Subject: motor-driven bottle-top burette, 50 ml

Hello,

We equip water and food laboratories. Their technicians titrate by hand all day, and the results depend on who reads the scale. We want to offer them a motor-driven digital burette that sits on top of the reagent bottle. We expect to sell 2,000 sets a year. The works cost should stay under 280 euros a set, with bottle and controls but without the mains supply.

One filling must deliver 50 ml, right to 0.15 ml, in steps of 2 µl or finer. Refilling may take 30 seconds. Air must be cleared from the instrument without wasting reagent. Doses must be set and started without touching the bottle, and results go to a PC by USB. Power comes from our 15 V supplies, with a 5.5 x 2.1 mm plug.

The reagents are water, ethanol, dilute hydrochloric acid and dilute sodium hydroxide, at 4 to 40 °C. Whatever touches them must stand steam at 121 °C, and the user should get those parts free with no tool beyond one spanner.

The instrument goes on a GL45 neck (thread 45 x 4 mm, bore 30 mm) of a one-litre bottle, 101 mm across and 225 mm high. Once it is fastened, the outlet must still turn to face the user. A 250 ml conical flask, 85 mm across and 145 mm high, has to stand on the bench under it. The air inlet must take a drying tube with a 6 % Luer cone.

The set stands under a shelf: at most 600 mm high, on 400 x 300 mm of bench, not counting the cable. Without its bottle the instrument should weigh less than 1 kg. The set must not fall over at a tilt of 10°, even with the bottle empty.

Kind regards

# The design

**Fifty millilitres under a 600 mm shelf**

The bottle takes 225 mm of the height, so the pump has 375 mm. A piston in a glass cylinder is the obvious meter, and the first choice is its bore. The piston's spindle rises with it, so each millimetre of stroke costs two of height. I settle on a bore of 26.6 mm and a stroke of 90 mm: 555.7 mm² x 90 mm = 50.0 ml, and the set stands 522 mm high. A 20 mm bore needs a stroke of 159 mm and would make the set about 660 mm high. A 36 mm bore is short, but a piston step of 2.5 µm would push out 2.5 µl, over the limit.

Next comes the thrust. I let it dose as fast as it refills: 50 ml in 30 s is 1.7 ml/s. The sprung outlet valve needs 0.3 bar to open and 0.67 bar at full lift, and the 0.8 mm tip takes little more, so I allow 1 bar. That is 0.1 N/mm² x 555.7 mm² = 56 N. With about 20 N for the piston's lip, still to be measured, I design for 80 N. If the motor stalls against a capped tip I reckon with 5 bar, or 278 N.

A Tr8 x 2 spindle carrying 80 N needs 80 x 3.5 x 0.304 = 85 N mm at a friction of 0.2. A small 28 mm stepper runs at 45 N mm, so it can't drive the screw directly, and its full step of 10 µm would be 5.6 µl. A bigger motor would cure the torque but not the step, and would add mass at the top. I gear the small one 4:1, with 20 teeth on 80 at module 0.5. The motor then gives 21 N mm plus losses, and one step is 2.5 µm, or 1.4 µl. It stands beside the spindle, 25 mm off the axis, in a spine at the back of the head, because the spindle needs the room above the cylinder. The home magnet alone would show a blocked stroke only at the next return, so the motor has an encoder of 500 lines on its rear. That gives ten counts a step. When the motor is two steps behind, or 2.8 µl, the controller stops it and reports the dose as failed.

The spindle must not turn, so a shoe on its upper end runs along a 5 mm rod. The nut turns between two 6801 bearings. A wave washer of 60 N under the lower one exceeds the pull of filling, so the nut has no end play.

**A joint that opens for steam but does not give**

Motor and electronics can't be steamed; the liquid end must be. The joint between them carries the full piston thrust, and 0.1 mm of play there would be 56 µl. A plain bayonet needs such play to turn at all. Screws would be stiff, but small and easily lost. I use a bayonet ring with ramps. It hangs on the head's lugs, and in 50° of turn it wedges under two claws on the shroud, the housing of the liquid end. The ramps have a lead of 8 mm, a slope of 2.4°, which locks itself. An O-ring of 1.5 mm in a groove 1.2 mm deep gives the joint its spring. For an estimated clamping force of 120 N the hand torque is 120 x 30.1 x (0.25 + 0.25 + 0.042) = about 2 N m.

The ring is plated brass, turned and milled from tube, and comes off with the head, so it is never steamed. The piston stays on the spindle until a cranked spanner on its 19 mm flats unscrews it.

**What the reagent touches**

The valve block holds the cylinder, three valves, a selector plug and the air passage. I make it of PTFE, which bears all four reagents and the steam. PTFE can't be injection moulded, and at 2,000 a year turning and drilling from rod is reasonable, so every passage is straight and comes from outside. The cylinder is borosilicate tube, honed and polished in the bore. Its wall is 1.4 mm at the retaining groove, so at 5 bar it sees 0.5 x 13.3 / 1.4 = about 5 MPa. The piston is a PTFE cup, with an O-ring behind its lip to keep that on the glass, warm or cold.

The suction ball closes by its weight. The outlet valve lies level, where weight can't close it, so its ball has a spring. For clearing air, a tapered plug turned 90° by a knob shuts the spout and opens a second sprung valve back into the bottle. A motorised selector would save that movement, but it adds a second drive and its cost. The plug's 1:10 cone is drawn in by an O-ring squeezed by 1 mm, so it follows wear.

The screw collar is a separate piece that turns on the block's flange; the outlet can thus be aimed after fastening. The tip hangs 139 mm from the axis and 205 mm above the bench.

**Screen and stand**

A 3.5 inch touch display is 77 mm wide and the head only 63, and every touch there would shake the tip. The screen therefore goes into a terminal of its own, joined by one cable. It rests on a tray beside the bottle. The bottle stands in a ring 165 mm across, whose eight swept fins spring aside for it.

**Tools that 2,000 sets can pay for**

The shells, terminal halves, collar, shroud, caps and stand are injection moulded, with walls mostly of 2 to 3 mm and draft. The shells are ABS and the window in front of the cylinder's middle is PC, so bubbles can be seen there. Chassis and bearing cover are glass-filled PA6, moulded with stock in the bearing seats and then cut true. Drive nut, gear wheel and bearing journals are one acetal moulding, which saves two pieces and their fits. The valve bodies are moulded in ETFE. Seats, plug, piston and spindle are turned. Motor, bearings, springs, display, sockets, ferrule, pins and screws are bought.

**Putting it together**

The cylinder is pressed into the block, through its O-ring. Collar and shroud drop over it, and a nut clamps the shroud. The lock O-ring goes in its groove. Vent, plug with knob, side cap and valves follow, then spout and tubes. The head is built on its chassis: rod, motor, bearings, nut, cover, board, spindle, shoe and piston. This goes into the rear shell and is screwed fast; window and front shell close it, and the lock ring is hung on with two pins. Head and liquid end are joined, and the burette is screwed on the bottle. Weighing water calibrates each one.

**Held against the brief**

- 50 ml: met, 50.0 ml nominal, with 2 mm of spare travel, or 1.1 ml, for the bore's tolerance. The 0.15 ml is to be tested after calibration.
- 2 µl: met by calculation, 1.4 µl a step while the piston keeps its direction. What leaves the tip is to be tested.
- Refill in 30 s: to be tested. It asks 1,200 steps a second of the motor.
- Clearing air without waste: met by layout for the pump, which clears back into the bottle once the knob is turned by hand. Missed for the outlet line, whose last bubbles leave through the tip with a little reagent. The line holds about 1 ml; I ask the buyer whether that may be caught and discarded whenever air has got in.
- Doses without touching the bottle: met by layout; the electronics are to be tested.
- 15 V and USB: not shown. The terminal has both openings, but the 5.5 x 2.1 mm socket, the USB socket and the circuits aren't in the model yet; function to be tested once they are.
- Reagents, 4 to 40 °C and 121 °C: materials chosen for them; to be tested.
- One spanner: to be tested. Even at the bottom of the stroke the piston's flats lie inside the head's foot, so a plain flat spanner doesn't reach them; it takes a cranked one. The ring's 2 N m by hand is to be tested too.
- GL45 and Luer: met. The collar's thread is 45 x 4 mm, and the valves pass the 30 mm bore within a 27.1 mm circle. The vent's cone is 4.3 mm at the mouth, 6 %, 8.5 mm deep.
- Outlet turns: met by layout, as the block's round flange turns in the collar. The torque, and whether the collar stays tight, are to be tested.
- Flask: met, with 14 mm beside the ring and 60 mm above the flask.
- Height and bench: met, 522 mm, and 335 x 226 mm with the spout to the front. With the spout turned fully to the left it is 396 mm wide, or 397 mm with the cap on the tip. That is why the arm between ring and tray is only 60 mm long: 15 mm more would make it 412 mm.
- Under 1 kg: about 0.8 kg by estimate; to be weighed.
- Tilt of 10°: not shown. On the ring's 82.5 mm radius the set's centre of gravity may lie 468 mm up, but on the bottle's own 40.5 mm only 230 mm, and the head probably lifts it above that. Whether the fins then hold the bottle is to be worked out, then tested; if not, they must be taller or stiffer.
- 280 euros: not costed; the piece prices at 2,000 a year must be added up before release. The small geared motor, the one-piece drive nut, the hand-turned selector and the moulded housings serve it; the encoder adds to the cost.

Some weak spots stay open. The spindle's thread has 0.1 mm of play, which the controller must take up after each reversal. Under 80 N the head lifts an estimated 0.03 mm and settles again as the thrust falls at the end of the dose. PTFE creeps under the shroud's clamp, so its nut has 1.5 mm left to follow. The PP claws may creep too; then only the O-ring holds the lock ring. Their stress under the clamp and at 278 N has to be worked out, and they must be thicker if it is too high. The valve springs are nickel alloy and stand in the titrant; what metal they give off is to be tested. A blocked stroke stalls the motor. The encoder is there to have it stopped at once, which is to be tested, but up to 5 bar of acid or lye may still wait behind the tip's cap for whoever pulls it off. That one I can't accept. Before release no pressure may stay behind a tip that is capped or blocked by crystals, and this need is missed, because the outlet ball holds the pressure in the line. I still have to work out a way past the ball that lets the pressure back into the bottle, yet draws no air into the cylinder during filling. The model doesn't have this relief.

design.py (build123d, millimetres) builds the pieces and their assembly, and ends with product, the parts list, where each made piece names the folder of its shop programs. Its other words: bodies: what moves as one, the first standing still; joins: how the copies of a body hold; joints: a tree, each at 0 in the pose drawn; after: joints that move first; holds_by: the pair that keeps a setting, or hand, or load; stops: copies that meet at the end of a range; couples: gears, screws, belts and cables; springs: their two ends; cables: drawn only; order: each copy with the way it comes from, and how far; show: about six seconds of the product at work; comes_out: pulls right out; in_place: wound, tied or threaded where it sits; yearly: how many are made in a year; spec: the ratings, loads, sizes and flows of such a product; turn: leaves its place by turning; lead: screwed in along its way; fills: oil, gas, sand, potting or vacuum in a vessel, not drawn. Part 1 of 3:

FILE: design.py
"""Motorised bottle-top burette, 50 ml, on a 1000 ml bottle, with its stand and touch terminal."""

from functools import cache
from math import acos, asin, cos, degrees, hypot, pi, radians, sin, sqrt, tan

from build123d import *


DRAFT = 1
SLOPE = tan(radians(DRAFT))
UP = (Align.CENTER, Align.CENTER, Align.MIN)
PRESS, LIGHT, TIGHT = 0.04, 0.02, 0.1  # interferences of the push fits in plastics
PILOT, CLEAR, BOARD_PILOT, BOARD_HOLE = 2.3, 3.2, 1.8, 2.7  # holes for the 2.9 screws, and for the boards' 2.2

# Stand; the origin is under the middle of the bottle
RING_R, RING_IN, RING_H = 82.5, 74.5, 32
GROOVE_IN, GROOVE_OUT, GROOVE_H = 76.2, 80, 27
FINS, FIN_T, FIN_H, FIN_START, FIN_SWEEP, FIN_GRIP = 8, 2.6, 38, 17, 33, 1  # in 72 Shore D each fin bends aside with 2.7 N
PLATE_T, RIM_T, RIM_H, RIM_GRIP = 3, 2.8, 9, 0.6
ARM_FRONT, PLATE_BACK, ARM_NOTCH = 36, 80, [(0, 23), (90, 23), (90, 90), (0, 90)]
TRAY_LEFT, TRAY_RIGHT, TRAY_FRONT = 143, 252, -104  # 397 wide with the spout to the left and its cap on
FENCE = [(31, 1), (247, 1), (246, 8, 4), (150, 17.5, 60), (31, 17.5, 2)]  # the rib along the back

# Bottle, with a GL45 neck: 45 x 4, bore 30
BOTTLE_R, BOTTLE_H, BOTTLE_WALL, BOTTLE_FLOOR = 50.5, 225, 2, 5.5
GL_D, GL_PITCH, GL_BORE, NECK_R = 45, 4, 30, 20
BOTTLE_OUT = [(0, 2), (30, 2), (36, 0), (BOTTLE_R, 0, 10), (BOTTLE_R, 148, 35), (NECK_R, 192, 10), (NECK_R, 203), (GL_D / 2, 206),
              (GL_D / 2, 222), (NECK_R + 0.5, 224), (NECK_R + 0.5, BOTTLE_H)]
BOTTLE_IN = [(0, BOTTLE_FLOOR), (BOTTLE_R - BOTTLE_WALL, BOTTLE_FLOOR, 10), (BOTTLE_R - BOTTLE_WALL, 147, 33), (17, 191, 12), (GL_BORE / 2, 206, 20),
             (GL_BORE / 2, BOTTLE_H)]
MARKS = [BOTTLE_FLOOR + 1 + ml * 1000 / (pi * (BOTTLE_R - BOTTLE_WALL) ** 2) for ml in range(100, 801, 100)]
MARK_FROM, MARK_ARC, MARK_R, MARK_H = -78, 23, 0.6, 0.3

# Wet end; z from the bottle's rim, the spout toward -y, the knob toward +x
AIM = -11
BODY_R, WALL = 31.5, 2.5
AXIS_Z, FLOOR_Z, SHOULDER_Z, DECK_Z, BLOCK_TOP = 28, 39, 49, 52, 63.5  # the neck ends 1.5 under its nut's ceiling, so that the nut can follow as the shoulder creeps
BLOCK_R, FLANGE_R, FLANGE_H, NECK_D, NECK_PITCH, NECK_THREAD = 19, 21, 3, 35, 1.5, 51.5
GLASS_D, BORE, GLASS_L, STROKE, OVERRUN = 30, 26.6, 109.5, 90, 2  # 26.6 x 90 holds 50 ml
BEAD_Z, BEAD, SEAL_Z, SEAL_W, SEAL_DEPTH = 10, 0.3, 40.6, 2, 1.2  # a bead holds the glass, an O-ring seals it
KEY_Z, KEY_W, KEY_DEPTH = 45, 4, 1.4  # two keys turn the block with the shroud
PORT, PLUG_D, PLUG_TAPER, SPOT_X, SPOT_D = 3, 10, 0.1, 17, 17.5
SUCTION_AT, INTAKE_AT, RETURN_AT, VENT_AT = (-5, 6.7), (-5, 8.2), (6.5, 0), (0, 13)
VALVE_D, VALVE_PITCH, POCKET, POCKET_THREAD, NOSE_D, HEX = 10, 1, 11.5, 9, 8.8, 9
VENT_Z, VENT_D, VENT_PITCH, VENT_THREAD, VENT_DEPTH, AIR_D = 17, 6, 0.75, 6.3, 8, 2
BALL_D, CHAMBER_D, LIFT = 4, 5.8, 1.2
SEAT_H, SEAT_IN, SEAT_BORE, SEAT_CONE = 1.5, 2.5, 2.5, 0.5
SPRING_D, SPRING_WIRE, SPRING_FLOOR, SPRING_SET = 3.2, 0.25, 14.5, 1  # opens at 0.3 bar
OUTLET_L, OUTLET_THREAD, NUT_D, OUTLET_SOCKET, BODY_THREAD, RETURN_VALVE_L = 40, (25, 35), 12, 18, 11, 25
INLET_L, INLET_HEX, INLET_SOCKET, INLET_SEAT = 26, 12, 17, 5.5
GRIP_L, WEDGE_L = 1.5, 2.5  # each tube's socket grips on a short land, and ends in a cone
FERRULE_R, FERRULE_LAND, FERRULE_L, FERRULE_SLOPE = 3.6, 0.6, 3.6, tan(radians(20))
TUBE_D, TUBE_WALL, RISER_D, RISER_WALL, RISER_L, RETURN_L = 4, 0.75, 6, 1, 210, 20
COLLAR_R, COLLAR_DROP, COLLAR_THREAD, FLUTES = 26, 23, 13, 16  # a GL45 cap, tight in two and a half turns, 1 clear of the standard's shoulder
COLLAR_TOP, RIBS, RIB_R, RIB_T = FLANGE_H + WALL, 4, 22, 2  # ribs in the shroud keep the collar down
SKIRT_Z, BOSS_X, BOSS_R, BOSS_BORE, SPOUT_Y, SPOUT_BORE = -5, 32.5, 14.5, 12.5, 36, 10.2
LOCK_R, LOCK_Z, LOCK_H, MARK_AT, MARK_D, MARK_DEPTH = 34, 47.5, 11, -78, 3, 0.4
LUG_R, LUG_W, LUG_H, FOOT_R, FOOT_IN, FOOT_H, TAB = 31, 20, 3.5, 29, 26.4, 7, (6, 2.5)
CLAWS, BAYONET, OVERTURN, STOP_PIN_L, STOP_PIN_R = (90, 270), 50, 25, 4, 29.6  # the ring's turn from release to tight, and on from there
RAMP_LEAD, RAMP_Z, RAMP_ARC, ENTRY_ARC, GAP_W = 8, 1.9, (-28, 36), (-76, -24), 4  # from a claw's middle; 20 degrees take up 0.44
GASKET_CORD, GASKET_IN, GASKET_OUT, GASKET_DEPTH = 1.5, 26.2, 28, 1.2  # an O-ring in the deck, under the head's foot, keeps the ramps pressed on the claws
DISC_R, DISC_H = 26, 15.5
KNOB_X, KNOB_R, KNOB_L, KNOB_POINT, KNOB_WALL, KNOB_TURN = 34.5, 15, 19, 18.5, 2, 90  # 2 clear of the boss, so that the cone can be drawn in
STEM_END, FLAT_FROM, FLAT_Z, STOP_W, KNOB_PIN_X, KNOB_PIN_L = 48, 32, 3.5, 8, 42, 14
PLUG_CORD, GLAND, STUD_D, STUD_PITCH, STUD_L, STUD_FLAT, WASHER_D, WASHER_T = 4, 3, 8, 1.25, 13.5, 3, 16, 1.5
NOTCH_W, NOTCH_DEPTH = 9, 1.8  # for a nail under the side cap
NUT_Y, NUT_L, NUT_R, SPIGOT_R, SPIGOT_L = 28, 30, 9.85, 8, 7
UNION_THREAD, BARB_Z, BARB = (8, 18), 4, 0.35
ARM_L, ARM_R, ARM_END_R, PEG_AT, PEG_DROP, PEG_L = 63, 10.2, 6, 53, 9, 5
ELBOW_D, ELBOW_WALL, ELBOW_R, ELBOW_IN, REACH, DROP = 8, 1.5, 18, 6, 139, 24
TIP_R, TIP_RING, TIP_WAIST, TIP_L, TIP_SOCKET, TIP_CONE = 4.5, 5, 14, 24, 3.8, (2.2, 1.2)
CAP_R, CAP_BORE, CAP_L, CAP_RIM = 3.9, 2.9, 15, 6.4
LUER_MOUTH, LUER_TAPER, LUER_DEPTH, VENT_HEX, VENT_L, VENT_SPIGOT = 4.3, 0.06, 8.5, 7, 22, 5  # Luer female

# Head; z from the shroud's deck
WINDOW_H, STEP_Z, HEAD_H, TURRET_R, SPINE_Y, SPINE_CORNER, SPINE_Z, SPINE_SWEEP = 55, 183, 245, 21, 48.5, 13, 103, 50
LAP, LAPS = 1.2, [(86, 164), (STEP_Z + 3, HEAD_H)]  # the shells overlap at their seams
SHELL_SCREWS = [(x, z) for x in (-24, 24) for z in (78, 172)]
DRIVE_SCREWS, EAR_W = [(x, 90) for x in (-24, 24)], 7.6  # they hold the drive against the upper ledges
PINS, PIN_D, PIN_L, PIN_OUT = [(x, z) for x in (-29, 29) for z in (11, 50)], 2, 8, 2.9  # dowels hold the window
PIN_HOLE = PIN_D + 0.1
FOOT_SLOPE = [(FOOT_IN + 0.5, 0), (BODY_R, 0), (BODY_R, 0.4)]  # draft under the window's foot
SOCKET_Z, SOCKET_D, SOCKET_PAD, SOCKET_DEPTH = 57, 8, 32, 7

# Drive: a Tr8 x 2 spindle
SCREW_D, LEAD, SCREW_ROOT, SCREW_L, END_D, STUD_END, STUD_RELIEF, RELIEF_L, JOURNAL_L = 8, 2, 5.5, 129, 5, 9, 3.9, 2, 12
PISTON_H, PISTON_THREAD, CUP_H, CUP_FLOOR, CUP_R, LIP_AT, CORE_NECK, CORE_FLATS, FLATS_H = 18, 10.5, 13.5, 2.5, 12.1, 5.2, 11, 19, 4
MODULE, PINION_Z, WHEEL_Z, BACKLASH, WHEEL_W, PINION_W = 0.5, 20, 80, 0.05, 5, 7
MOTOR_Y = MODULE * (PINION_Z + WHEEL_Z) / 2
MOTOR_W, MOTOR_L, MOTOR_PILOT, MOTOR_PITCH, SHAFT_D, SHAFT_L = 28, 62, 22, 23, 5, 20  # NEMA 11; the last 17 of its length are the encoder
MOTOR_THREAD, SHAFT_FLAT, SHAFT_FLAT_L = 4, 2, 16
HUB_D, HUB_L, SET_SCREW = 8.5, 5, (2.5, 3)
BEARING, WAVE_IN, WAVE_H = (12, 21, 5), 17, 1  # 6801, and the wave washer under the lower one
COVER_R, COVER_Z = 28.3, FLOOR_Z + PISTON_H + STROKE + OVERRUN - DECK_Z
NUT_Z, NUT_H, WHEEL_AT, POST_Z = COVER_Z + WALL + WAVE_H, 19.5, 6, 103
CHASSIS_Z = NUT_Z + NUT_H + WALL
CHASSIS_R, CHASSIS_H, TAIL_W, TAIL_Y, POST_R, POST_D = 28.5, 9.5, 34.6, 42, 24, 6
LEDGE_R, LEDGE_T = 27.3, 2
POST_ANGLES, POST_END_D, POST_IN, COVER_POST_D = (30, 150, 270), 5.3, 2, 8
POSTS = [(POST_R * cos(radians(a)), POST_R * sin(radians(a))) for a in POST_ANGLES]
ROD_Y, ROD_D, ROD_L, ROD_BOSS = -12, 5, 120, 10.5
SHOE_H, CROSS_PIN_Z, MAGNET_AT, MAGNET = 9, 5, (-8, -5), (4, 3)
BOARD_T, BOARD_LIFT, BOARD_R, BOARD_SLOT, BOARD_BACK = 1.6, 3, 28, 10.4, 10
LINK_HEADER, MOTOR_HEADER, ENCODER_HEADER, HEADER_PITCH = (-22.5, 0), (22.5, 0), (13, -10), 2

# Terminal; the origin is under the middle of its base
TERMINAL_AT, FOOT = (196.5, -36), (8, 1.5)
T_HALF, T_FRONT, T_BACK, T_BOW, T_TOP, T_TILT, T_SKIRT, T_SKIRT_TILT, T_HEEL, T_WALL = 54, -66, 70, 7, 32.7, 16, 18.7, 14, 57, 2.2
T_RIM = T_SKIRT + 2  # the base reaches into the skirt
SCREEN_Y, SCREEN, BEVEL, FACE_T, DISPLAY = 13.5, (70, 53), 3.5, 3, (77, 64, 4.5)
TAPE_T, TAPE_W, DISPLAY_Z = 1.5, 3, FACE_T + 1  # a frame of foam tape, squeezed by a third
T_SCREWS = [(x, y, z) for x in (-45, 45) for y, z in ((-44, 6), (44, 31))]
T_BOARD, T_BOARD_Y, T_BOARD_Z = (66, 58), 24.5, 6.5
T_POSTS = [(x, T_BOARD_Y + y) for x in (-28.5, 28.5) for y in (-24.5, 8)]
T_LINK_HEADER, T_DISPLAY_HEADER = (-19, 8), (0, -24)  # on the board
T_FEET = [(x, y) for x in (-31, 31) for y in (-48, 46)]
LINK_AT, JACK_AT, USB_AT = (-22, 18), (21, 14.6), (2, 13.6)  # sockets in the back wall


def outline(points, plane=Plane.XY):
    """A polygon; a third number rounds that corner."""
    with BuildSketch(plane) as sketch:
        Polygon(*[p[:2] for p in points], align=None)
        for x, y, radius in (p for p in points if len(p) == 3):
            fillet(sketch.vertices().sort_by_distance((x, y, 0))[0], radius)
    return sketch.sketch


def revolved(profile):
    """A profile of (radius, height) turned about z."""
    with BuildPart() as body:
        revolve(outline(profile, Plane.XZ), Axis.Z)
    return body.part


def rod(d, start, end, at=(0, 0), draft=0.0):
    """An upright round; with draft it narrows from start to end."""
    r = d / 2
    return Pos(*at) * revolved([(0, start), (r, start), (r - abs(end - start) * tan(radians(draft)), end), (0, end)])


def drilled(d, depth):
    """A blind hole from z = 0 up, with the drill's point."""
    return revolved([(0, 0), (d / 2, 0), (d / 2, depth), (0, depth + 0.3 * d)])


def toward(way, at=(0, 0, AXIS_Z)):
    """Puts a piece's z along a level direction."""
    return Pos(at) * {"-y": Rot(90, 0, 0), "+y": Rot(-90, 0, 0), "+x": Rot(0, 90, 0), "-x": Rot(0, -90, 0)}[way]


def polar(r, angle):
    return r * cos(radians(angle)), r * sin(radians(angle))


def gear(teeth):
    """Involute teeth of 20 degrees, one of them on +x."""
    pitch = MODULE * teeth / 2
    base, root, tip = pitch * cos(radians(20)), pitch - 1.25 * MODULE, pitch + MODULE
    involute = lambda r: tan(acos(base / r)) - acos(base / r)
    half = lambda r: degrees((pi * MODULE / 2 - BACKLASH) / (2 * pitch) + involute(pitch) - involute(max(r, base)))
    flank = [polar(r, half(r)) for r in (max(base, root), pitch, tip)]
    with BuildSketch() as tooth:
        with BuildLine():
            ThreePointArc(*flank)
            Polyline((root - 0.3, 0), polar(root - 0.3, half(root)), flank[0])
            Line(flank[2], (flank[2][0], 0))
            mirror(about=Plane.XZ)
        make_face()
    with BuildSketch() as wheel:
        Circle(root)
        with PolarLocations(0, teeth):
            add(tooth.sketch)
    return wheel.sketch


# ---- Stand and bottle

def make_bottle_ring():
    tip_r = BOTTLE_R - FIN_GRIP + FIN_T / 2
    with BuildPart() as room:  # between eight swept fins, which spring aside for the bottle
        add(rod(2 * RING_IN, FIN_H, 0, draft=0.6))
        with BuildSketch(Plane.XY.offset(FIN_H)):
            with BuildLine(mode=Mode.PRIVATE) as spine:
                ThreePointArc(polar(RING_IN + 2, 0), polar(61, -FIN_SWEEP / 3.4), polar(tip_r, -FIN_SWEEP))
            with PolarLocations(0, FINS, FIN_START):
                SlotArc(spine.edge(), FIN_T)
        extrude(amount=-FIN_H, taper=-0.6, mode=Mode.SUBTRACT)
        upright = room.edges().filter_by_position(Axis.Z, 1, FIN_H - 1)
        fillet([e for e in upright if hypot(e.center().X, e.center().Y) > RING_IN - 1 and abs(e.center().Y) > 0.01], 3.5)
    with BuildPart() as ring:
        add(revolved([(0, 0), (RING_R, 0), (RING_R - 1.5, RING_H, 2.5), (RING_IN - 4, RING_H + 0.5), (BOTTLE_R - 3, FIN_H), (0, FIN_H)]))
        add(room.part, mode=Mode.SUBTRACT)
        fillet(ring.edges(Select.NEW).filter_by_position(Axis.Z, RING_H - 1, FIN_H + 1), 1)
        add(revolved([(GROOVE_IN, 0), (GROOVE_OUT, 0), (GROOVE_OUT - 1, GROOVE_H), (GROOVE_IN + 0.4, GROOVE_H)]), mode=Mode.SUBTRACT)
        with BuildSketch():  # the arm passes under the outer wall
            add(outline(ARM_NOTCH))
            Circle(GROOVE_IN + 1, mode=Mode.SUBTRACT)
        extrude(amount=PLATE_T, mode=Mode.SUBTRACT)
    return ring.part


def make_base_plate():
    grip = GROOVE_IN - RIM_GRIP
    with BuildPart() as plate:
        with BuildSketch():
            add(outline([(8, 24), (78, 24), (74.5, ARM_FRONT, 7), (TRAY_LEFT, ARM_FRONT, 8), (TRAY_LEFT, TRAY_FRONT, 5), (TRAY_RIGHT, TRAY_FRONT, 5),
                         (TRAY_RIGHT, PLATE_BACK, 8), (8, PLATE_BACK)]))
            Circle(grip + 1, mode=Mode.SUBTRACT)
        extrude(amount=PLATE_T)
        add(revolved([(grip, 0), (grip + RIM_T, 0), (grip + RIM_T - 0.2, RIM_H), (grip + 0.8, RIM_H), (grip + 0.1, RIM_H - 2)]))
        back = PLATE_BACK - 0.5
        with BuildPart():
            extrude(outline(FENCE, Plane.XZ), 100, both=True)
            extrude(outline([(back - 5, 0), (back, 0), (back - 0.3, 17, 1), (back - 2.4, 17, 1), (back - 2.8, PLATE_T + 1.5, 3), (back - 5, PLATE_T - 0.5)], Plane.YZ),
                    300, both=True, mode=Mode.INTERSECT)
        with BuildSketch(Plane.XY.offset(PLATE_T)):  # name panel
            with Locations((112, 56)):
                RectangleRounded(66, 22, 1.5)
        extrude(amount=-0.5, mode=Mode.SUBTRACT)
    return plate.part


def make_bottle():
    with BuildPart() as bottle:
        add(revolved(BOTTLE_OUT + BOTTLE_IN[::-1]))
        with BuildSketch(Plane.XZ.rotated((0, 0, MARK_FROM))):  # a mark for each 100 ml
            with Locations(*[(BOTTLE_R + MARK_H - MARK_R, z) for z in MARKS]):
                Circle(MARK_R)
        revolve(axis=Axis.Z, revolution_arc=MARK_ARC)
    return bottle.part


# ---- Wet end

BLOCK = [(FLANGE_R - 0.5, 0), (FLANGE_R, 0.5), (FLANGE_R, FLANGE_H), (BLOCK_R, FLANGE_H), (BLOCK_R, SHOULDER_Z), (NECK_D / 2, SHOULDER_Z),
         (NECK_D / 2, BLOCK_TOP - 1), (NECK_D / 2 - 1, BLOCK_TOP)]
SOCKET_R, GLASS_R = GLASS_D / 2 - PRESS, GLASS_D / 2
GLASS_SOCKET = [(GLASS_R + 0.4, BLOCK_TOP), (SOCKET_R, BLOCK_TOP - 1.2),
                *[(r, FLOOR_Z + BEAD_Z + z) for r, z in ((SOCKET_R, 3.2), (SOCKET_R - BEAD, 2), (SOCKET_R - BEAD, 0.6), (SOCKET_R, 0))], (SOCKET_R, FLOOR_Z)]
GLASS_OUT = [(GLASS_R - 0.35, 0), (GLASS_R, 1.2), *[(r, BEAD_Z + z) for r, z in ((GLASS_R, 0), (GLASS_R - BEAD, 0.6), (GLASS_R - BEAD, 2.8), (GLASS_R, 3.4))], (GLASS_R, GLASS_L)]
GLASS_MOUTH = [(BORE / 2, GLASS_L - 1.5), (BORE / 2 + 0.3, GLASS_L)]
SPOUT_FLOOR = BLOCK_R - POCKET


def plug_r(x):
    return (PLUG_D + PLUG_TAPER * x) / 2


def valve_pocket(depth=POCKET):
    """M10 x 1 from z = 0 up, with a plain end for the seat."""
    core = (VALVE_D - VALVE_PITCH) / 2
    return revolved([(0, 0), (VALVE_D / 2, 0), (VALVE_D / 2, POCKET_THREAD), (core, POCKET_THREAD), (core, depth), (0, depth)])


def make_valve_block():
    with BuildPart() as block:
        add(revolved([(0, 0), *BLOCK, *GLASS_SOCKET, (0, FLOOR_Z)]))
        for side, up in (("+x", -1), ("-x", 1)):  # a spot face at each end of the plug's cone, and a keyway above it
            add(toward(side) * rod(SPOT_D, SPOT_X, BLOCK_R + 1), mode=Mode.SUBTRACT)
            with BuildSketch(Plane(toward(side, (0, 0, KEY_Z))).offset(BLOCK_R - KEY_DEPTH)):
                SlotCenterPoint((up * KEY_W, 0), (0, 0), KEY_W)
            extrude(amount=KEY_W, mode=Mode.SUBTRACT)
        add(toward("+x") * revolved([(0, -BLOCK_R), (plug_r(-BLOCK_R), -BLOCK_R), (plug_r(BLOCK_R), BLOCK_R), (0, BLOCK_R)]), mode=Mode.SUBTRACT)
        add(rod(GLASS_D + 2 * SEAL_DEPTH, SEAL_Z, SEAL_Z + SEAL_W), mode=Mode.SUBTRACT)
        with Locations(SUCTION_AT, RETURN_AT, toward("+y", (0, -BLOCK_R, AXIS_Z))):
            add(valve_pocket(), mode=Mode.SUBTRACT)
        for at, start in ((INTAKE_AT, 0), (RETURN_AT, 0), ((0, 0), AXIS_Z)):
            add(rod(PORT, start, FLOOR_Z, at), mode=Mode.SUBTRACT)
        add(toward("-y") * rod(PORT, 0, BLOCK_R), mode=Mode.SUBTRACT)
        add(Pos(*VENT_AT) * drilled(AIR_D, VENT_Z), mode=Mode.SUBTRACT)
        with Locations(toward("-y", (0, BLOCK_R, VENT_Z))):
            add(drilled(VENT_D - VENT_PITCH, VENT_DEPTH) + rod(VENT_D, 0, VENT_THREAD), mode=Mode.SUBTRACT)
    return block.part


def make_cylinder():
    with BuildPart() as cylinder:
        add(revolved([(BORE / 2, 0), *GLASS_OUT, *GLASS_MOUTH[::-1]]))
    return cylinder.part


def make_collar():
    """GL45 cap: it turns between the block's flange and the shroud's ribs, and pulls the flange onto the bottle's rim."""
    mouth = GL_D / 2 + 0.3
    with BuildPart() as collar:
        add(revolved([(mouth + 0.7, -COLLAR_DROP), (COLLAR_R, -COLLAR_DROP), (COLLAR_R - 0.4, COLLAR_TOP, 1), (BLOCK_R + 0.2, COLLAR_TOP), (BLOCK_R + 0.2, FLANGE_H),
                      (FLANGE_R + 0.3, FLANGE_H), (FLANGE_R + 0.3, 0), (GL_D / 2, -1.2), (GL_D / 2, -COLLAR_THREAD), (mouth, -COLLAR_THREAD - 0.3), (mouth + 0.15, 0.6 - COLLAR_DROP)]))
        with PolarLocations(COLLAR_R + 3, FLUTES):
            add(rod(8.4, COLLAR_TOP, 2 - COLLAR_DROP, draft=0.6), mode=Mode.SUBTRACT)
    return collar.part


def over_ramp(start, end):
    """What lies over the bayonet's helix between two angles; its z is the lock ring's, its +x a claw's middle."""
    with BuildPart() as room:
        with BuildLine():
            Helix(RAMP_LEAD, RAMP_LEAD * (end - start) / 360, LUG_R)
        add(outline([(FOOT_IN, 0), (LOCK_R, 0), (LOCK_R, LOCK_H), (FOOT_IN, LOCK_H)], Plane.XZ))
        sweep(is_frenet=True)
    return Pos(0, 0, RAMP_Z + RAMP_LEAD * start / 360) * Rot(0, 0, start) * room.part


def shroud_room():
    r = BODY_R - 2.8
    return revolved([(0, SKIRT_Z), (r, SKIRT_Z), (r - 0.5, LOCK_Z - 4), (FOOT_IN, LOCK_Z - 1), (FOOT_IN - 0.05, SHOULDER_Z), (0, SHOULDER_Z)])


def gasket_groove():
    return Pos(0, 0, DECK_Z - GASKET_DEPTH) * tube(2 * GASKET_OUT, GASKET_OUT - GASKET_IN, GASKET_DEPTH)


def make_shroud():
    side_boss = revolved([(0, 22), (BOSS_R + 3.5, 22), (BOSS_R, BOSS_X), (0, BOSS_X)])
    spout_boss = revolved([(0, 24), (16.5, 24), (SPOUT_BORE + 2.4, SPOUT_Y, 1), (0, SPOUT_Y)])
    with BuildPart() as claw:  # the lock ring's ramp wedges under it, and bends it up a little
        with BuildSketch():
            Rectangle(2 * BODY_R, LUG_W)
            Circle(LUG_R, mode=Mode.INTERSECT)
        extrude(amount=DECK_Z - LOCK_Z)
        add(Pos(0, 0, -TIGHT) * over_ramp(-30, 30), mode=Mode.INTERSECT)
    with BuildPart() as ribs:
        with BuildSketch(Plane.XY.offset(SHOULDER_Z)):
            with PolarLocations(RIB_R + 4, RIBS, 45):
                Rectangle(8, RIB_T)
        extrude(amount=COLLAR_TOP + 0.3 - SHOULDER_Z, taper=0.55)
    with BuildPart() as shroud:
        add(revolved([(0, SKIRT_Z), (BODY_R - 2.2, SKIRT_Z), (BODY_R, SKIRT_Z + 3), (BODY_R, LOCK_Z - 1.5), (FOOT_R, LOCK_Z - 0.5), (FOOT_R, DECK_Z), (0, DECK_Z)]))
        add([toward("+x") * side_boss, toward("-x") * side_boss, toward("-y") * spout_boss])
        fillet([e for e in shroud.edges().filter_by(GeomType.BSPLINE) if e.center().Y < -20], 2.5)
        fillet([e for e in shroud.edges().filter_by(GeomType.BSPLINE) if abs(e.center().X) > 20], 1)
        add([Pos(0, 0, LOCK_Z) * Rot(0, 0, angle) * claw.part for angle in CLAWS])
        with BuildSketch(Plane.XZ.offset(-BODY_R)):  # at release the ring's rear mark stands over this arrow
            with Locations((0, LOCK_Z - 5.5)):
                RegularPolygon(3, 3, rotation=90)
        extrude(amount=0.5, mode=Mode.SUBTRACT)
        with Locations((-BOSS_X, BOSS_R, AXIS_Z)):
            Box(2 * NOTCH_DEPTH, 8, NOTCH_W, mode=Mode.SUBTRACT)
        add(toward("+x") * rod(2 * BOSS_BORE, BOSS_X, 20, draft=0.6), mode=Mode.SUBTRACT)
        add(toward("-x") * rod(2 * BOSS_BORE, BOSS_X, 20), mode=Mode.SUBTRACT)
        add(toward("-y") * rod(2 * SPOUT_BORE, SPOUT_Y, 20, draft=0.6), mode=Mode.SUBTRACT)
        add(toward("+y", (0, 0, VENT_Z)) * rod(VENT_HEX + 2.2, BODY_R, 20, draft=DRAFT), mode=Mode.SUBTRACT)
        with BuildSketch(Plane(toward("+x")).offset(24)):  # the knob's stop
            Circle(BOSS_BORE + 0.1)
            with Locations((0, BOSS_BORE + 1)):
                Rectangle(STOP_W + 0.2, 10.8, mode=Mode.INTERSECT)
                Rectangle(STOP_W - 4, 7, mode=Mode.SUBTRACT)
        extrude(amount=KNOB_X + 3 - 24, taper=0.6)
        with BuildSketch(Plane.XY.offset(DECK_Z)):  # a tab keeps the head from turning
            Circle(LOCK_BORE)
            Circle(GASKET_OUT, mode=Mode.SUBTRACT)
            Rectangle(TAB[0], LUG_R, align=(Align.CENTER, Align.MIN), mode=Mode.INTERSECT)
        extrude(amount=TAB[1])
        add(gasket_groove(), mode=Mode.SUBTRACT)
        add(Pos(0, 0, DECK_Z) * (revolved(FOOT_SLOPE) & tube(2 * FOOT_R, FOOT_R - GASKET_OUT, LUG_H) & slab(-60, -0.5)))  # a land for the window's foot
        add(shroud_room() - ribs.part, mode=Mode.SUBTRACT)
        with BuildSketch(Plane.XY.offset(SHOULDER_Z)):
            with PolarLocations(BLOCK_R - KEY_DEPTH + 2.7, 2):
                Rectangle(5, KEY_W - 0.2)
        extrude(amount=KEY_Z - SHOULDER_Z, taper=0.6)
        add(rod(NECK_D + 0.3, SHOULDER_Z, DECK_Z), mode=Mode.SUBTRACT)
    return shroud.part


def make_cylinder_nut():
    under, sleeve = DISC_H - WALL, NECK_D / 2 + WALL
    with BuildPart() as nut:
        add(revolved([(NECK_D / 2, 0), (sleeve, 0), (sleeve + 0.2, under), (DISC_R - 2.4, under), (DISC_R - 2.2, 0), (DISC_R, 0), (DISC_R - 0.2, DISC_H, 1),
                      (GLASS_D / 2 + 0.2, DISC_H), (GLASS_D / 2 + 0.2, under), (NECK_D / 2, under)]))
    return nut.part


LIP_Z = DECK_Z + LUG_H - LOCK_Z
LOCK_OUT = [(LOCK_R - 0.6, 0), (LOCK_R, 0.6), (LOCK_R, LOCK_H - 0.8), (LOCK_R - 0.8, LOCK_H)]
LOCK_BORE, LOCK_GROOVE, LOCK_FLOOR = FOOT_R + 0.2, LUG_R + 0.3, DECK_Z - LOCK_Z - 0.3
LOCK_IN = [(LOCK_BORE, LOCK_H), (LOCK_BORE, LIP_Z), (LOCK_GROOVE, LIP_Z), (LOCK_GROOVE, LOCK_FLOOR), (LOCK_BORE, LOCK_FLOOR), (LOCK_BORE, 0)]
GAP_R, RING_MARKS = LOCK_GROOVE + 0.1 - GAP_W / 2, (MARK_AT, CLAWS[0] - BAYONET)
LUG_ANGLE = degrees(asin((LUG_W + PIN_D) / 2 / (STOP_PIN_R + 0.35)))
STOP_PINS = [Rot(0, 0, angle) * toward("+x", (STOP_PIN_R, 0, LIP_Z - LUG_H / 2)) for angle in (180 - LUG_ANGLE - BAYONET, LUG_ANGLE + OVERTURN)]


def ring_gap(start, end, height):
    with BuildPart() as gap:
        with BuildSketch():
            SlotArc(CenterArc((0, 0), GAP_R, start, end - start, mode=Mode.PRIVATE), GAP_W)
        extrude(amount=height)
    return gap.part


def make_lock_ring():
    """It hangs on the head's lugs, which end its turn at two pins, and comes off with the head. Its ramps wedge under the shroud's claws, and pull the head onto the deck."""
    ramp = ring_gap(*RAMP_ARC, LOCK_H) & over_ramp(RAMP_ARC[0] - 10, RAMP_ARC[1] + 10)
    with BuildPart() as ring:
        add(revolved(LOCK_OUT + LOCK_IN))
        with Locations(*[Rot(0, 0, angle) for angle in CLAWS]):
            add([ring_gap(*ENTRY_ARC, LOCK_FLOOR), ramp], mode=Mode.SUBTRACT)
        add([rod(MARK_D, 0, LOCK_H, polar(LOCK_R + MARK_D / 2 - MARK_DEPTH, angle)) for angle in RING_MARKS], mode=Mode.SUBTRACT)
        add([place * rod(PIN_D - LIGHT, 0, 2 * STOP_PIN_L) for place in STOP_PINS], mode=Mode.SUBTRACT)
    return ring.part


def spanner_hex(start, end, size=HEX):
    with BuildPart() as hexagon:
        with BuildSketch(Plane.XY.offset(start)):
            RegularPolygon(size / 2, 6, major_radius=False)
        extrude(amount=end - start, taper=0.6)
    return hexagon.part


def tube_socket(d, floor, mouth):
    """The land takes the tube's end with about 20 N; a tube at its least size goes on until it wedges in the cone."""
    r = (d - TIGHT) / 2
    return revolved([(0, floor - WEDGE_L), (r - 0.2, floor - WEDGE_L), (r, floor), (r, floor + GRIP_L), (r + 0.1, floor + GRIP_L + 0.6), (r + 0.25, mouth), (0, mouth)])


def ball_ribs(profile):
    with BuildPart() as ribs:
        for angle in (0, 120, 240):
            extrude(Rot(0, 0, angle) * outline(profile, Plane.XZ), 0.45, both=True)
    return ribs.part


def make_suction_valve():
    """The ball lies on a cone by its weight, between three ribs."""
    nose, rib = POCKET - POCKET_THREAD + 0.5, BALL_D / 2 + 0.15
    with BuildPart() as valve:
        add(revolved([(0, 0), (NOSE_D / 2, 0), (NOSE_D / 2, nose), (VALVE_D / 2, nose), (VALVE_D / 2, INLET_HEX), (0, INLET_HEX)]))
        add(spanner_hex(INLET_HEX, INLET_L))
        add(revolved([(0, 0), (CHAMBER_D / 2, 0), (CHAMBER_D / 2 - 0.1, INLET_SEAT + 0.1 - (CHAMBER_D - SEAT_BORE) / 2), (SEAT_BORE / 2, INLET_SEAT), (PORT / 2, INLET_SOCKET), (0, INLET_SOCKET)]),
            mode=Mode.SUBTRACT)
        add(ball_ribs([(rib + 0.05, 0), (3.5, 0), (3.5, INLET_SEAT), (rib, INLET_SEAT)]))
        add(tube_socket(RISER_D, INLET_SOCKET, INLET_L), mode=Mode.SUBTRACT)
    return valve.part


INLET_BALL = INLET_SEAT + SEAT_BORE / 2 - BALL_D / sqrt(2)  # ball centres from each valve's nose
OUTLET_BALL = SEAT_IN + BALL_D / sqrt(2) - SEAT_BORE / 2 - SEAT_CONE
OUTLET_NOSE = POCKET - POCKET_THREAD - SEAT_H + 0.5
SPRING_Z = OUTLET_BALL + sqrt((BALL_D / 2) ** 2 - (SPRING_D / 2 - SPRING_WIRE) ** 2)


def sprung_valve(tail, length):
    """A cartridge: the seat is pressed into its nose, and three ribs guide the ball and end its lift. A hexagon follows the tail's profile."""
    guide, start, end = SPRING_D / 2 + 0.15, SEAT_IN + 0.2, tail[-1][1]
    stop = OUTLET_BALL + LIFT + sqrt((BALL_D / 2) ** 2 - guide ** 2)
    with BuildPart() as valve:
        add(revolved([(0, 0), (NOSE_D / 2, 0), (NOSE_D / 2, OUTLET_NOSE), (VALVE_D / 2, OUTLET_NOSE), *tail, (0, end)]))
        add(spanner_hex(end, length))
        add([rod(CHAMBER_D, 0, start), rod(CHAMBER_D, start, SPRING_FLOOR, draft=0.6), rod(2.4, SPRING_FLOOR, OUTLET_SOCKET)], mode=Mode.SUBTRACT)
        add(ball_ribs([(BALL_D / 2 + 0.2, start), (3.5, start), (3.5, SPRING_FLOOR), (guide - 0.05, SPRING_FLOOR), (guide, stop), (BALL_D / 2 + 0.15, stop)]))
        add(tube_socket(TUBE_D, OUTLET_SOCKET, length), mode=Mode.SUBTRACT)
    return valve.part


def make_outlet_valve():
    start, end = OUTLET_THREAD
    return sprung_valve([(VALVE_D / 2, start - 3), (NUT_D / 2, start - 2), (NUT_D / 2, end)], OUTLET_L)


def make_return_valve():
    """As short as the suction valve, so that both end inside a thread adapter."""
    return sprung_valve([(VALVE_D / 2, BODY_THREAD)], RETURN_VALVE_L)


SEAT_R, SEAT_L = (CHAMBER_D + TIGHT) / 2, SEAT_H + SEAT_IN
SEAT_OUT = [(SEAT_R - 0.2, SEAT_L), (SEAT_R, SEAT_L - 0.5), (SEAT_R, SEAT_H), (NOSE_D / 2, SEAT_H), (NOSE_D / 2, 0)]


def make_valve_seat():
    with BuildPart() as seat:
        add(revolved([*SEAT_OUT, (SEAT_BORE / 2, 0), (SEAT_BORE / 2, SEAT_L - SEAT_CONE), (SEAT_BORE / 2 + SEAT_CONE, SEAT_L)]))
    return seat.part


def tube(d, wall, length):
    with BuildPart() as piece:
        Cylinder(d / 2, length, align=UP)
        Cylinder(d / 2 - wall, length, align=UP, mode=Mode.SUBTRACT)
    return piece.part


def make_valve_spring():
    return tube(SPRING_D, SPRING_WIRE, SPRING_FLOOR - SPRING_Z)


def make_return_tube():
    return tube(TUBE_D, TUBE_WALL, RETURN_L)


def make_suction_tube():
    return tube(RISER_D, RISER_WALL, RISER_L)


PLUG_R, CONE_FROM, CONE_TO = PLUG_D / 2, 1 - SPOT_X, SPOT_X + 1
STUD_TIP, STUD_THREAD, WASHER_X = CONE_FROM - STUD_L, CONE_FROM - 2, SPOT_X + GLAND
PLUG_STUD = [(STUD_D / 2 - 0.8, STUD_TIP), (STUD_D / 2, STUD_TIP + 0.8), (STUD_D / 2, CONE_FROM)]
PLUG_CONE = [(plug_r(x) + LIGHT / 2, x) for x in (CONE_FROM, CONE_TO)]
PLUG_STEM = [(PLUG_CONE[1][0], CONE_TO + 2), (PLUG_R, CONE_TO + 2), (PLUG_R, STEM_END - 0.5), (PLUG_R - 0.5, STEM_END)]


def make_valve_plug():
    """Along x; nut, washer and O-ring draw its cone in. The angled passage feeds the spout; a quarter turn brings the straight one upright, over the return valve."""
    with BuildPart() as plug:
        add(Rot(0, 90, 0) * revolved([(0, STUD_TIP), *PLUG_STUD, *PLUG_CONE, *PLUG_STEM, (0, STEM_END)]))
        blind = Pos(0, 0, PLUG_D) * Rot(180, 0, 0) * drilled(PORT, PLUG_D + PORT / 2)
        add([blind, Rot(90, 0, 0) * blind], mode=Mode.SUBTRACT)
        add([toward("+y", (*RETURN_AT, 0)) * rod(PORT, -PLUG_D, PLUG_D), rod(PIN_D - LIGHT, -PLUG_D, PLUG_D, (KNOB_PIN_X, 0))], mode=Mode.SUBTRACT)
        for x, z, side in ((FLAT_FROM, FLAT_Z, Align.MIN), (-SPOT_X, STUD_FLAT, Align.MAX)):
            with Locations((x, 0, z)):
                Box(STEM_END, PLUG_D, PLUG_D, align=(side, Align.CENTER, Align.MIN), mode=Mode.SUBTRACT)
    return plug.part


WASHER_HOLE, WASHER_FLAT = STUD_D + 0.4, STUD_FLAT + 0.2


def make_plug_washer():
    """Its flat makes it turn with the plug, so that the nut isn't undone."""
    with BuildPart() as washer:
        with BuildSketch():
            Circle(WASHER_D / 2)
            Circle(WASHER_HOLE / 2, mode=Mode.SUBTRACT)
            with Locations((WASHER_FLAT + 1, 0)):
                Rectangle(2, STUD_D)
        extrude(amount=WASHER_T)
    return washer.part


def knob_body(inset):
    """A drop, pointing to -y."""
    r, point = KNOB_R - inset, KNOB_POINT * (1 - inset / KNOB_R)
    x, y = polar(r, -90 + degrees(acos(r / point)))
    with BuildPart() as body:
        with BuildSketch() as drop:
            with BuildLine():
                ThreePointArc((x, y), (0, r), (-x, y))
                Polyline((-x, y), (0, -point), (x, y))
            make_face()
            fillet(drop.vertices().sort_by(Axis.Y)[0], 2)
        extrude(amount=KNOB_L - inset, taper=1.5)
        fillet(body.edges().group_by(Axis.Z)[-1], 1)
    return body.part


KNOB_PIN_HOLE, KNOB_PIN_DEPTH = PIN_D + 0.15, KNOB_R + KNOB_PIN_L / 2 + 1


def make_knob(pinned=True):
    """Its z is the plug's axis, its -x the plug's flat."""
    hub, floor, ceiling, seat = 0.5, STEM_END - KNOB_X, KNOB_L - KNOB_WALL, 2.9
    with BuildPart() as knob:
        add(knob_body(0))
        add(knob_body(KNOB_WALL), mode=Mode.SUBTRACT)
        add(rod(KNOB_PIN_L + 0.4, ceiling + 0.5, hub, draft=0.6))
        for at, turn in (((-STOP_W / 2 - 1.1, 8.4), 90), ((8.4, -STOP_W / 2 - 1.1), 0)):  # ribs that meet the stop
            with BuildSketch(Plane.XY.offset(ceiling + 0.5)):
                with Locations(at):
                    Rectangle(9, 2.5, rotation=turn)
            extrude(amount=-ceiling, taper=0.5)
        with BuildSketch(Plane.XY.offset(floor - seat)) as flatted:
            Circle(PLUG_R + LIGHT)
            with Locations((-LIGHT - FLAT_Z - PLUG_D / 2, 0)):
                Rectangle(PLUG_D, PLUG_D, mode=Mode.SUBTRACT)
        extrude(amount=seat, mode=Mode.SUBTRACT)
        extrude(flatted.sketch, hub - floor + seat, taper=-0.6, mode=Mode.SUBTRACT)
        add(rod(6.5, floor, ceiling, draft=DRAFT), mode=Mode.SUBTRACT)
        if pinned:  # from below
            add(toward("-x", (KNOB_R, 0, KNOB_PIN_X - KNOB_X)) * drilled(KNOB_PIN_HOLE, KNOB_PIN_DEPTH), mode=Mode.SUBTRACT)
    return knob.part


HOOK_W, HOOK_T, HOOK_R, HOOK_Z, HOOK_L, HOOK_BARB, SIDE_CAP_R = 6, 0.9, BOSS_BORE + LIGHT, -7, 9.5, 0.4, BOSS_R - 0.5


def make_side_cap():
    """Two hooks catch behind the shroud's wall, where that is deepest; their backs of 40 degrees let go under a nail."""
    crest = HOOK_Z - HOOK_BARB / tan(radians(40))
    with BuildPart() as cap:
        add(revolved([(BOSS_BORE - 0.15, 0), (BOSS_BORE - 0.25, -3), (BOSS_BORE - 1.6, -3), (BOSS_BORE - 1.7, 0)]))
        Box(2 * BOSS_R, HOOK_W + 3, 10, mode=Mode.SUBTRACT)
        add(revolved([(HOOK_R, 0), (HOOK_R, HOOK_Z), (HOOK_R + HOOK_BARB, crest), (HOOK_R + HOOK_BARB, crest - 0.4), (HOOK_R - 0.2, -HOOK_L), (HOOK_R - HOOK_T + 0.05, -HOOK_L), (HOOK_R - HOOK_T - 0.05, 0)])
            & Box(2 * BOSS_R, HOOK_W, 2 * HOOK_L, mode=Mode.PRIVATE))
        add(revolved([(0, 1.6), (BOSS_R - 3, 1.6), (SIDE_CAP_R - 0.05, 1.1), (SIDE_CAP_R, 0), (0, 0)]))
    return cap.part


def make_vent():
    mouth = VENT_L - VENT_SPIGOT
    floor = mouth - LUER_DEPTH
    with BuildPart() as vent:
        add([spanner_hex(0, mouth, VENT_HEX), rod(VENT_D, -VENT_SPIGOT, 0)])
        add(revolved([(0, -VENT_SPIGOT), (1.2, -VENT_SPIGOT), (1.4, floor), ((LUER_MOUTH - LUER_TAPER * LUER_DEPTH) / 2, floor), (LUER_MOUTH / 2, mouth), (0, mouth)]), mode=Mode.SUBTRACT)
    return vent.part


OUTLET_Y = SPOUT_FLOOR + SEAT_H
FERRULE_Z = OUTLET_Y + OUTLET_L - NUT_Y
NUT_FLOOR, NUT_THROAT = FERRULE_Z + FERRULE_LAND + 0.3, FERRULE_Z + FERRULE_L + 0.4


def ferrule_cone(z):
    """A point of the ferrule's cone, along the union nut."""
    return FERRULE_R - FERRULE_SLOPE * (z - FERRULE_Z - FERRULE_LAND), z


def make_union_nut():
    """Its cone closes a ferrule on the discharge tube and presses it on the valve's end; the shroud's boss steadies it, and it turns in the arm's groove."""
    (start, stop), end, r, barb = UNION_THREAD, NUT_L + SPIGOT_L, SPIGOT_R + PRESS, NUT_L + BARB_Z
    with BuildPart() as nut:
        add(revolved([(NUT_D / 2 + 0.4, 0), (NUT_R, 0), (NUT_R - 0.35, NUT_L), (r, NUT_L), (r - 0.04, barb), (SPIGOT_R + BARB, barb + 0.4), (SPIGOT_R + BARB, barb + 0.8), (r - 0.5, end),
                      (r - 1.9, end), (r - 2.1, NUT_THROAT + 1.5), ferrule_cone(NUT_THROAT), ferrule_cone(NUT_FLOOR), (5.5, NUT_FLOOR),
                      (5.55, stop), (NUT_D / 2, stop), (NUT_D / 2, start), (NUT_D / 2 + 0.3, start - 0.3)]))
        with PolarLocations(NUT_R + 1.55, 8, 22.5):
            add(rod(5.4, NUT_L, SPOUT_Y - NUT_Y + 3, draft=0.6), mode=Mode.SUBTRACT)
    return nut.part


def cap_r(depth):
    """The tip cap wedges on a cone of 6%: on its peg, and 8 deep on the tip's last 10."""
    return (CAP_BORE - LUER_TAPER * depth) / 2


ARM_GROOVE = [(SPIGOT_R - 0.04, BARB_Z), (SPIGOT_R + BARB, BARB_Z + 0.4), (SPIGOT_R + BARB, BARB_Z + 1.2), (SPIGOT_R - 0.2, SPIGOT_L + 0.5)]


def make_spout_arm():
    """Its z runs from the root to the elbow; the peg parks the tip cap."""
    socket, r = ARM_L - ELBOW_IN, (ELBOW_D - TIGHT) / 2
    with BuildPart() as arm:
        add(revolved([(0, 0), (ARM_R, 0, 0.8), (ARM_R - 0.3, SPIGOT_L), (ARM_END_R, ARM_L, 0.8), (0, ARM_L)]))
        with Locations(toward("-y", (0, 0, PEG_AT))):
            add(revolved([(0, 0), *[(cap_r(z - PEG_DROP) + LIGHT / 2, z) for z in (0, PEG_DROP + PEG_L)], (0, PEG_DROP + PEG_L)]))
        add(revolved([(0, 0), (SPIGOT_R + 0.3, 0), (SPIGOT_R, 0.8), *ARM_GROOVE, (r - 0.7, socket - 1), (r - 0.7, socket), (r, socket), (r, ARM_L), (0, ARM_L)]), mode=Mode.SUBTRACT)
    return arm.part


TUBE_RUN, ELBOW_RUN = REACH - ELBOW_R - OUTLET_Y - OUTLET_SOCKET, REACH - ELBOW_R - (NUT_Y + NUT_L + ARM_L - ELBOW_IN)


def bent_tube(d, wall, run, drop):
    """Along -y to the origin, then down."""
    with BuildPart() as piece:
        with BuildLine(Plane.YZ):
            FilletPolyline((run, 0), (-ELBOW_R, 0), (-ELBOW_R, -drop), radius=ELBOW_R)
        with BuildSketch(Plane.XZ.offset(-run)):
            Circle(d / 2)
            Circle(d / 2 - wall, mode=Mode.SUBTRACT)
        sweep()
    return piece.part


def make_discharge_tube():
    return bent_tube(TUBE_D, TUBE_WALL, TUBE_RUN, DROP + TIP_SOCKET)


def make_elbow():
    return bent_tube(ELBOW_D, ELBOW_WALL, ELBOW_RUN, DROP)


def make_tip():
    root, end = TIP_CONE
    with BuildPart() as tip:
        add(revolved([((TUBE_D - TIGHT) / 2, 0), (TIP_R, 0), (TIP_R - 0.1, TIP_RING, 0.5), (root, TIP_RING), (end + 0.3, TIP_WAIST), (end, TIP_L), (end - 0.8, TIP_L),
                      (end - 0.55, TIP_WAIST), (TUBE_D / 2 - TUBE_WALL, TIP_SOCKET), ((TUBE_D - TIGHT) / 2, TIP_SOCKET)]))
    return tip.part


def make_tip_cap():
    with BuildPart() as cap:
        add(revolved([(CAP_BORE / 2 + 0.5, 0), (CAP_RIM, 0), (CAP_RIM - 0.1, 3.5, 1), (CAP_R, 3.5), (CAP_R - 0.15, CAP_L, 0.8), (0, CAP_L), (0, CAP_L - 1.2),
                      (cap_r(CAP_L - 1.2), CAP_L - 1.2), (cap_r(0.5), 0.5)]))
    return cap.part


# ---- Head

@cache
def head_body(inset):
    """Barrel, turret and spine, less inset all round. The seam is y = 0, and roofs and sides fall away from it."""
    half, back, top = TURRET_R - inset, SPINE_Y - inset, HEAD_H - inset
    r, step = BODY_R - inset, STEP_Z - inset
    barrel = revolved([(0, FOOT_H + inset), (r - WALL, FOOT_H + inset), (r, FOOT_H + inset + 0.5), (r, step, 1.5 - inset / 2), (0, step + 3 * SLOPE * r)])
    with BuildPart() as turret:
        with BuildSketch(Plane.YZ):
            with BuildLine():
                arc = CenterArc((SPINE_Y - SPINE_SWEEP, SPINE_Z), SPINE_SWEEP - inset, 0, -90)
                Polyline(arc @ 1, ((arc @ 1).X, top + 5), (back, top + 5), arc @ 0)
            make_face()
        extrude(amount=half + 1, both=True)
        extrude(outline([(s * (half - y * SLOPE), y) for s, y in ((1, -5), (1, 60), (-1, 60), (-1, -5))]), HEAD_H + 10, dir=(0, 0, 1), mode=Mode.INTERSECT)
        fillet([e for e in turret.edges() if e.center().Y > 26 and abs(e.center().X) > 1], SPINE_CORNER - inset)
        split(bisect_by=Plane.XZ, keep=Keep.BOTTOM)
        add(rod(2 * half, STEP_Z - 10, top + 5) & slab(-60, 0, z1=top + 5))
        extrude(outline([(-50, 0), (50, 0), (50, top - 50 * SLOPE), (0, top), (-50, top - 50 * SLOPE)], Plane.YZ), 50, both=True, mode=Mode.INTERSECT)
        if not inset:
            fillet([e for e in turret.edges() if e.bounding_box().min.Z > top - 2 and abs(e.center().Y) > 1], 1)
    with BuildPart() as body:
        add([barrel, turret.part])
    return body.part


def slab(y0, y1, z0=-1, z1=HEAD_H + 1):
    return Solid.make_box(100, y1 - y0, z1 - z0, Plane((-50, y0, z0)))


@cache
def housing():
    """The whole skin, with the bayonet's foot."""
    with BuildPart() as skin:
        add(head_body(0))
        add(rod(2 * FOOT_R, 0, FOOT_H))
        with BuildSketch():
            Rectangle(2 * BODY_R, LUG_W)
            Circle(LUG_R, mode=Mode.INTERSECT)
        extrude(amount=LUG_H)
        add([head_body(WALL), rod(2 * FOOT_IN, 0, FOOT_H + WALL)], mode=Mode.SUBTRACT)
    return skin.part


def inward(side, bosses):
    """Bosses and ribs that grow along y from one shell's wall, trimmed within that wall."""
    with BuildPart() as trimmed:
        add(bosses)
        add(head_body(WALL / 4) & (slab(0, 60) if side > 0 else slab(-60, 0)), mode=Mode.INTERSECT)
    return trimmed.part

def rib(x, z, wide, high, start, side):
    """A drafted rib along y, from its free end to the wall."""
    with BuildPart() as piece:
        with BuildSketch(Plane.XZ.offset(-start)):
            with Locations((x, z)):
                Rectangle(wide, high)
        extrude(amount=-side * 22, taper=-0.5)
    return piece.part


def ledges():
    """The chassis lies between them, and gives the upper one the piston's thrust."""
    with BuildPart() as rings:
        for z in (CHASSIS_Z, CHASSIS_Z - CHASSIS_H - LEDGE_T - 0.2):
            add(Pos(0, 0, z) * tube(2 * BODY_R - WALL, BODY_R - WALL / 2 - LEDGE_R, LEDGE_T))
    return rings.part


def along_y(x, z, d, start, end, draft=0.0):
    return toward("+y", (x, 0, z)) * rod(d, start, end, draft=draft)


def make_window():
    """Its lip tucks behind the front shell."""
    lip = BODY_R - WALL / 2 - 0.05
    with BuildPart() as window:
        add(housing() & slab(-60, 0, z1=WINDOW_H))
        add(inward(-1, [along_y(x, z, 5.2, -16, 0, 0.7) for x, z in PINS]))
        add(revolved([(BODY_R - WALL, WINDOW_H), (lip, WINDOW_H), (lip, WINDOW_H + LAP - 0.2), (BODY_R - WALL, WINDOW_H + LAP)]) & slab(-60, 0))
        # top and foot slope
        add([revolved([(lip + 0.3, WINDOW_H), (BODY_R + 1, WINDOW_H), (BODY_R + 1, WINDOW_H - 0.3)]), revolved(FOOT_SLOPE)], mode=Mode.SUBTRACT)
        add([along_y(x, z, PIN_HOLE, -PIN_OUT, 0) for x, z in PINS], mode=Mode.SUBTRACT)
    return window.part


def make_front_shell():
    with BuildPart() as shell:
        add(housing() & slab(-60, 0, WINDOW_H))
        add(rod(2 * BODY_R - WALL, WINDOW_H, WINDOW_H + LAP + 0.1), mode=Mode.SUBTRACT)
        add([(head_body(WALL / 2) - head_body(WALL)) & slab(0, LAP, *span) for span in LAPS])
        add(inward(-1, [along_y(x, z, 6.6, -24, 0, 0.5) for x, z in SHELL_SCREWS] + [rib(x * 1.18, z, 5, 1.4, 0, -1) for x, z in SHELL_SCREWS] + [ledges() & slab(-60, -10)]))
        add([along_y(x, z, PILOT + 0.1, 0, -15.5, 0.6) for x, z in SHELL_SCREWS], mode=Mode.SUBTRACT)
    return shell.part


def make_rear_shell():
    with BuildPart() as shell:
        add(housing() & slab(0, 60))
        add([head_body(WALL / 2 - 0.05) & slab(-1, LAP + 0.1, start - 0.2, end + 0.2) for start, end in LAPS], mode=Mode.SUBTRACT)
        add(inward(1, [along_y(x, z, 10.6, 28, 0, 0.5) for x, z in SHELL_SCREWS] + [along_y(x, z, 5.2, 16, 0, 0.7) for x, z in PINS] + [(ledges() & slab(8, 60)) - Box(38, 100, 2 * HEAD_H, mode=Mode.PRIVATE)]))
        add(inward(1, [along_y(x, z, 6.6, 24, 0, 0.5) for x, z in DRIVE_SCREWS] + [rib(x * 1.18, z, 5, 1.4, LAP + 0.5, 1) for x, z in DRIVE_SCREWS]))
        add([along_y(x, z, PILOT + 0.1, 0, 15.5, 0.6) for x, z in DRIVE_SCREWS], mode=Mode.SUBTRACT)
        with Locations((0, FOOT_R, 0)):  # takes the shroud's tab
            Box(TAB[0] + 0.3, 10, TAB[1] + 0.3, align=UP, mode=Mode.SUBTRACT)
        add(along_y(0, SOCKET_Z, 16, SOCKET_PAD - 3.8, SOCKET_PAD, 3))
        add([along_y(x, z, 6.4, 28, WALL, 0.5) for x, z in SHELL_SCREWS], mode=Mode.SUBTRACT)
        add([along_y(x, z, CLEAR, 0, WALL) for x, z in SHELL_SCREWS], mode=Mode.SUBTRACT)
        add([along_y(x, z, PIN_HOLE, 0, PIN_L - PIN_OUT) for x, z in PINS], mode=Mode.SUBTRACT)
        add(along_y(0, SOCKET_Z, SOCKET_D + 0.3, 40, 26, 0.5), mode=Mode.SUBTRACT)
    return shell.part


# ---- Drive

LIP_R, LAND_R, WAIST_R, CORE_R = BORE / 2 + PRESS, BORE / 2 - 0.1, BORE / 2 - 0.3, CUP_R - 0.05
CUP_OUT = [(LAND_R - 0.3, 0), (LAND_R, 0.6), (LAND_R, LIP_AT - 1.7), (LIP_R, LIP_AT - 0.7), (LIP_R, LIP_AT + 0.7), (WAIST_R, LIP_AT + 2),
           (WAIST_R, CORE_NECK - 2), (LAND_R, CORE_NECK - 1), (LAND_R, CUP_H)]
CUP_IN = [(CUP_R + 0.1, CUP_H), (CORE_R - BEAD, CUP_H - 1.2), (CORE_R - BEAD, CORE_NECK), (CUP_R, CORE_NECK), (CUP_R, CUP_FLOOR)]
CORE_OUT = [(CORE_R - 0.4, CUP_FLOOR), (CORE_R, CUP_FLOOR + 0.9), (CORE_R, CORE_NECK), (CORE_R - BEAD - 0.05, CORE_NECK), (CORE_R - BEAD - 0.05, PISTON_H)]
CORE_GROOVE_D, CORE_GROOVE_W = 21, 2.6


def make_piston():
    """A thin cup: an O-ring behind its lip keeps that on the glass, cold or warm. Its bead snaps over the core, and the glass keeps it there."""
    with BuildPart() as cup:
        add(revolved([(0, 0), *CUP_OUT, *CUP_IN, (0, CUP_FLOOR)]))
    return cup.part
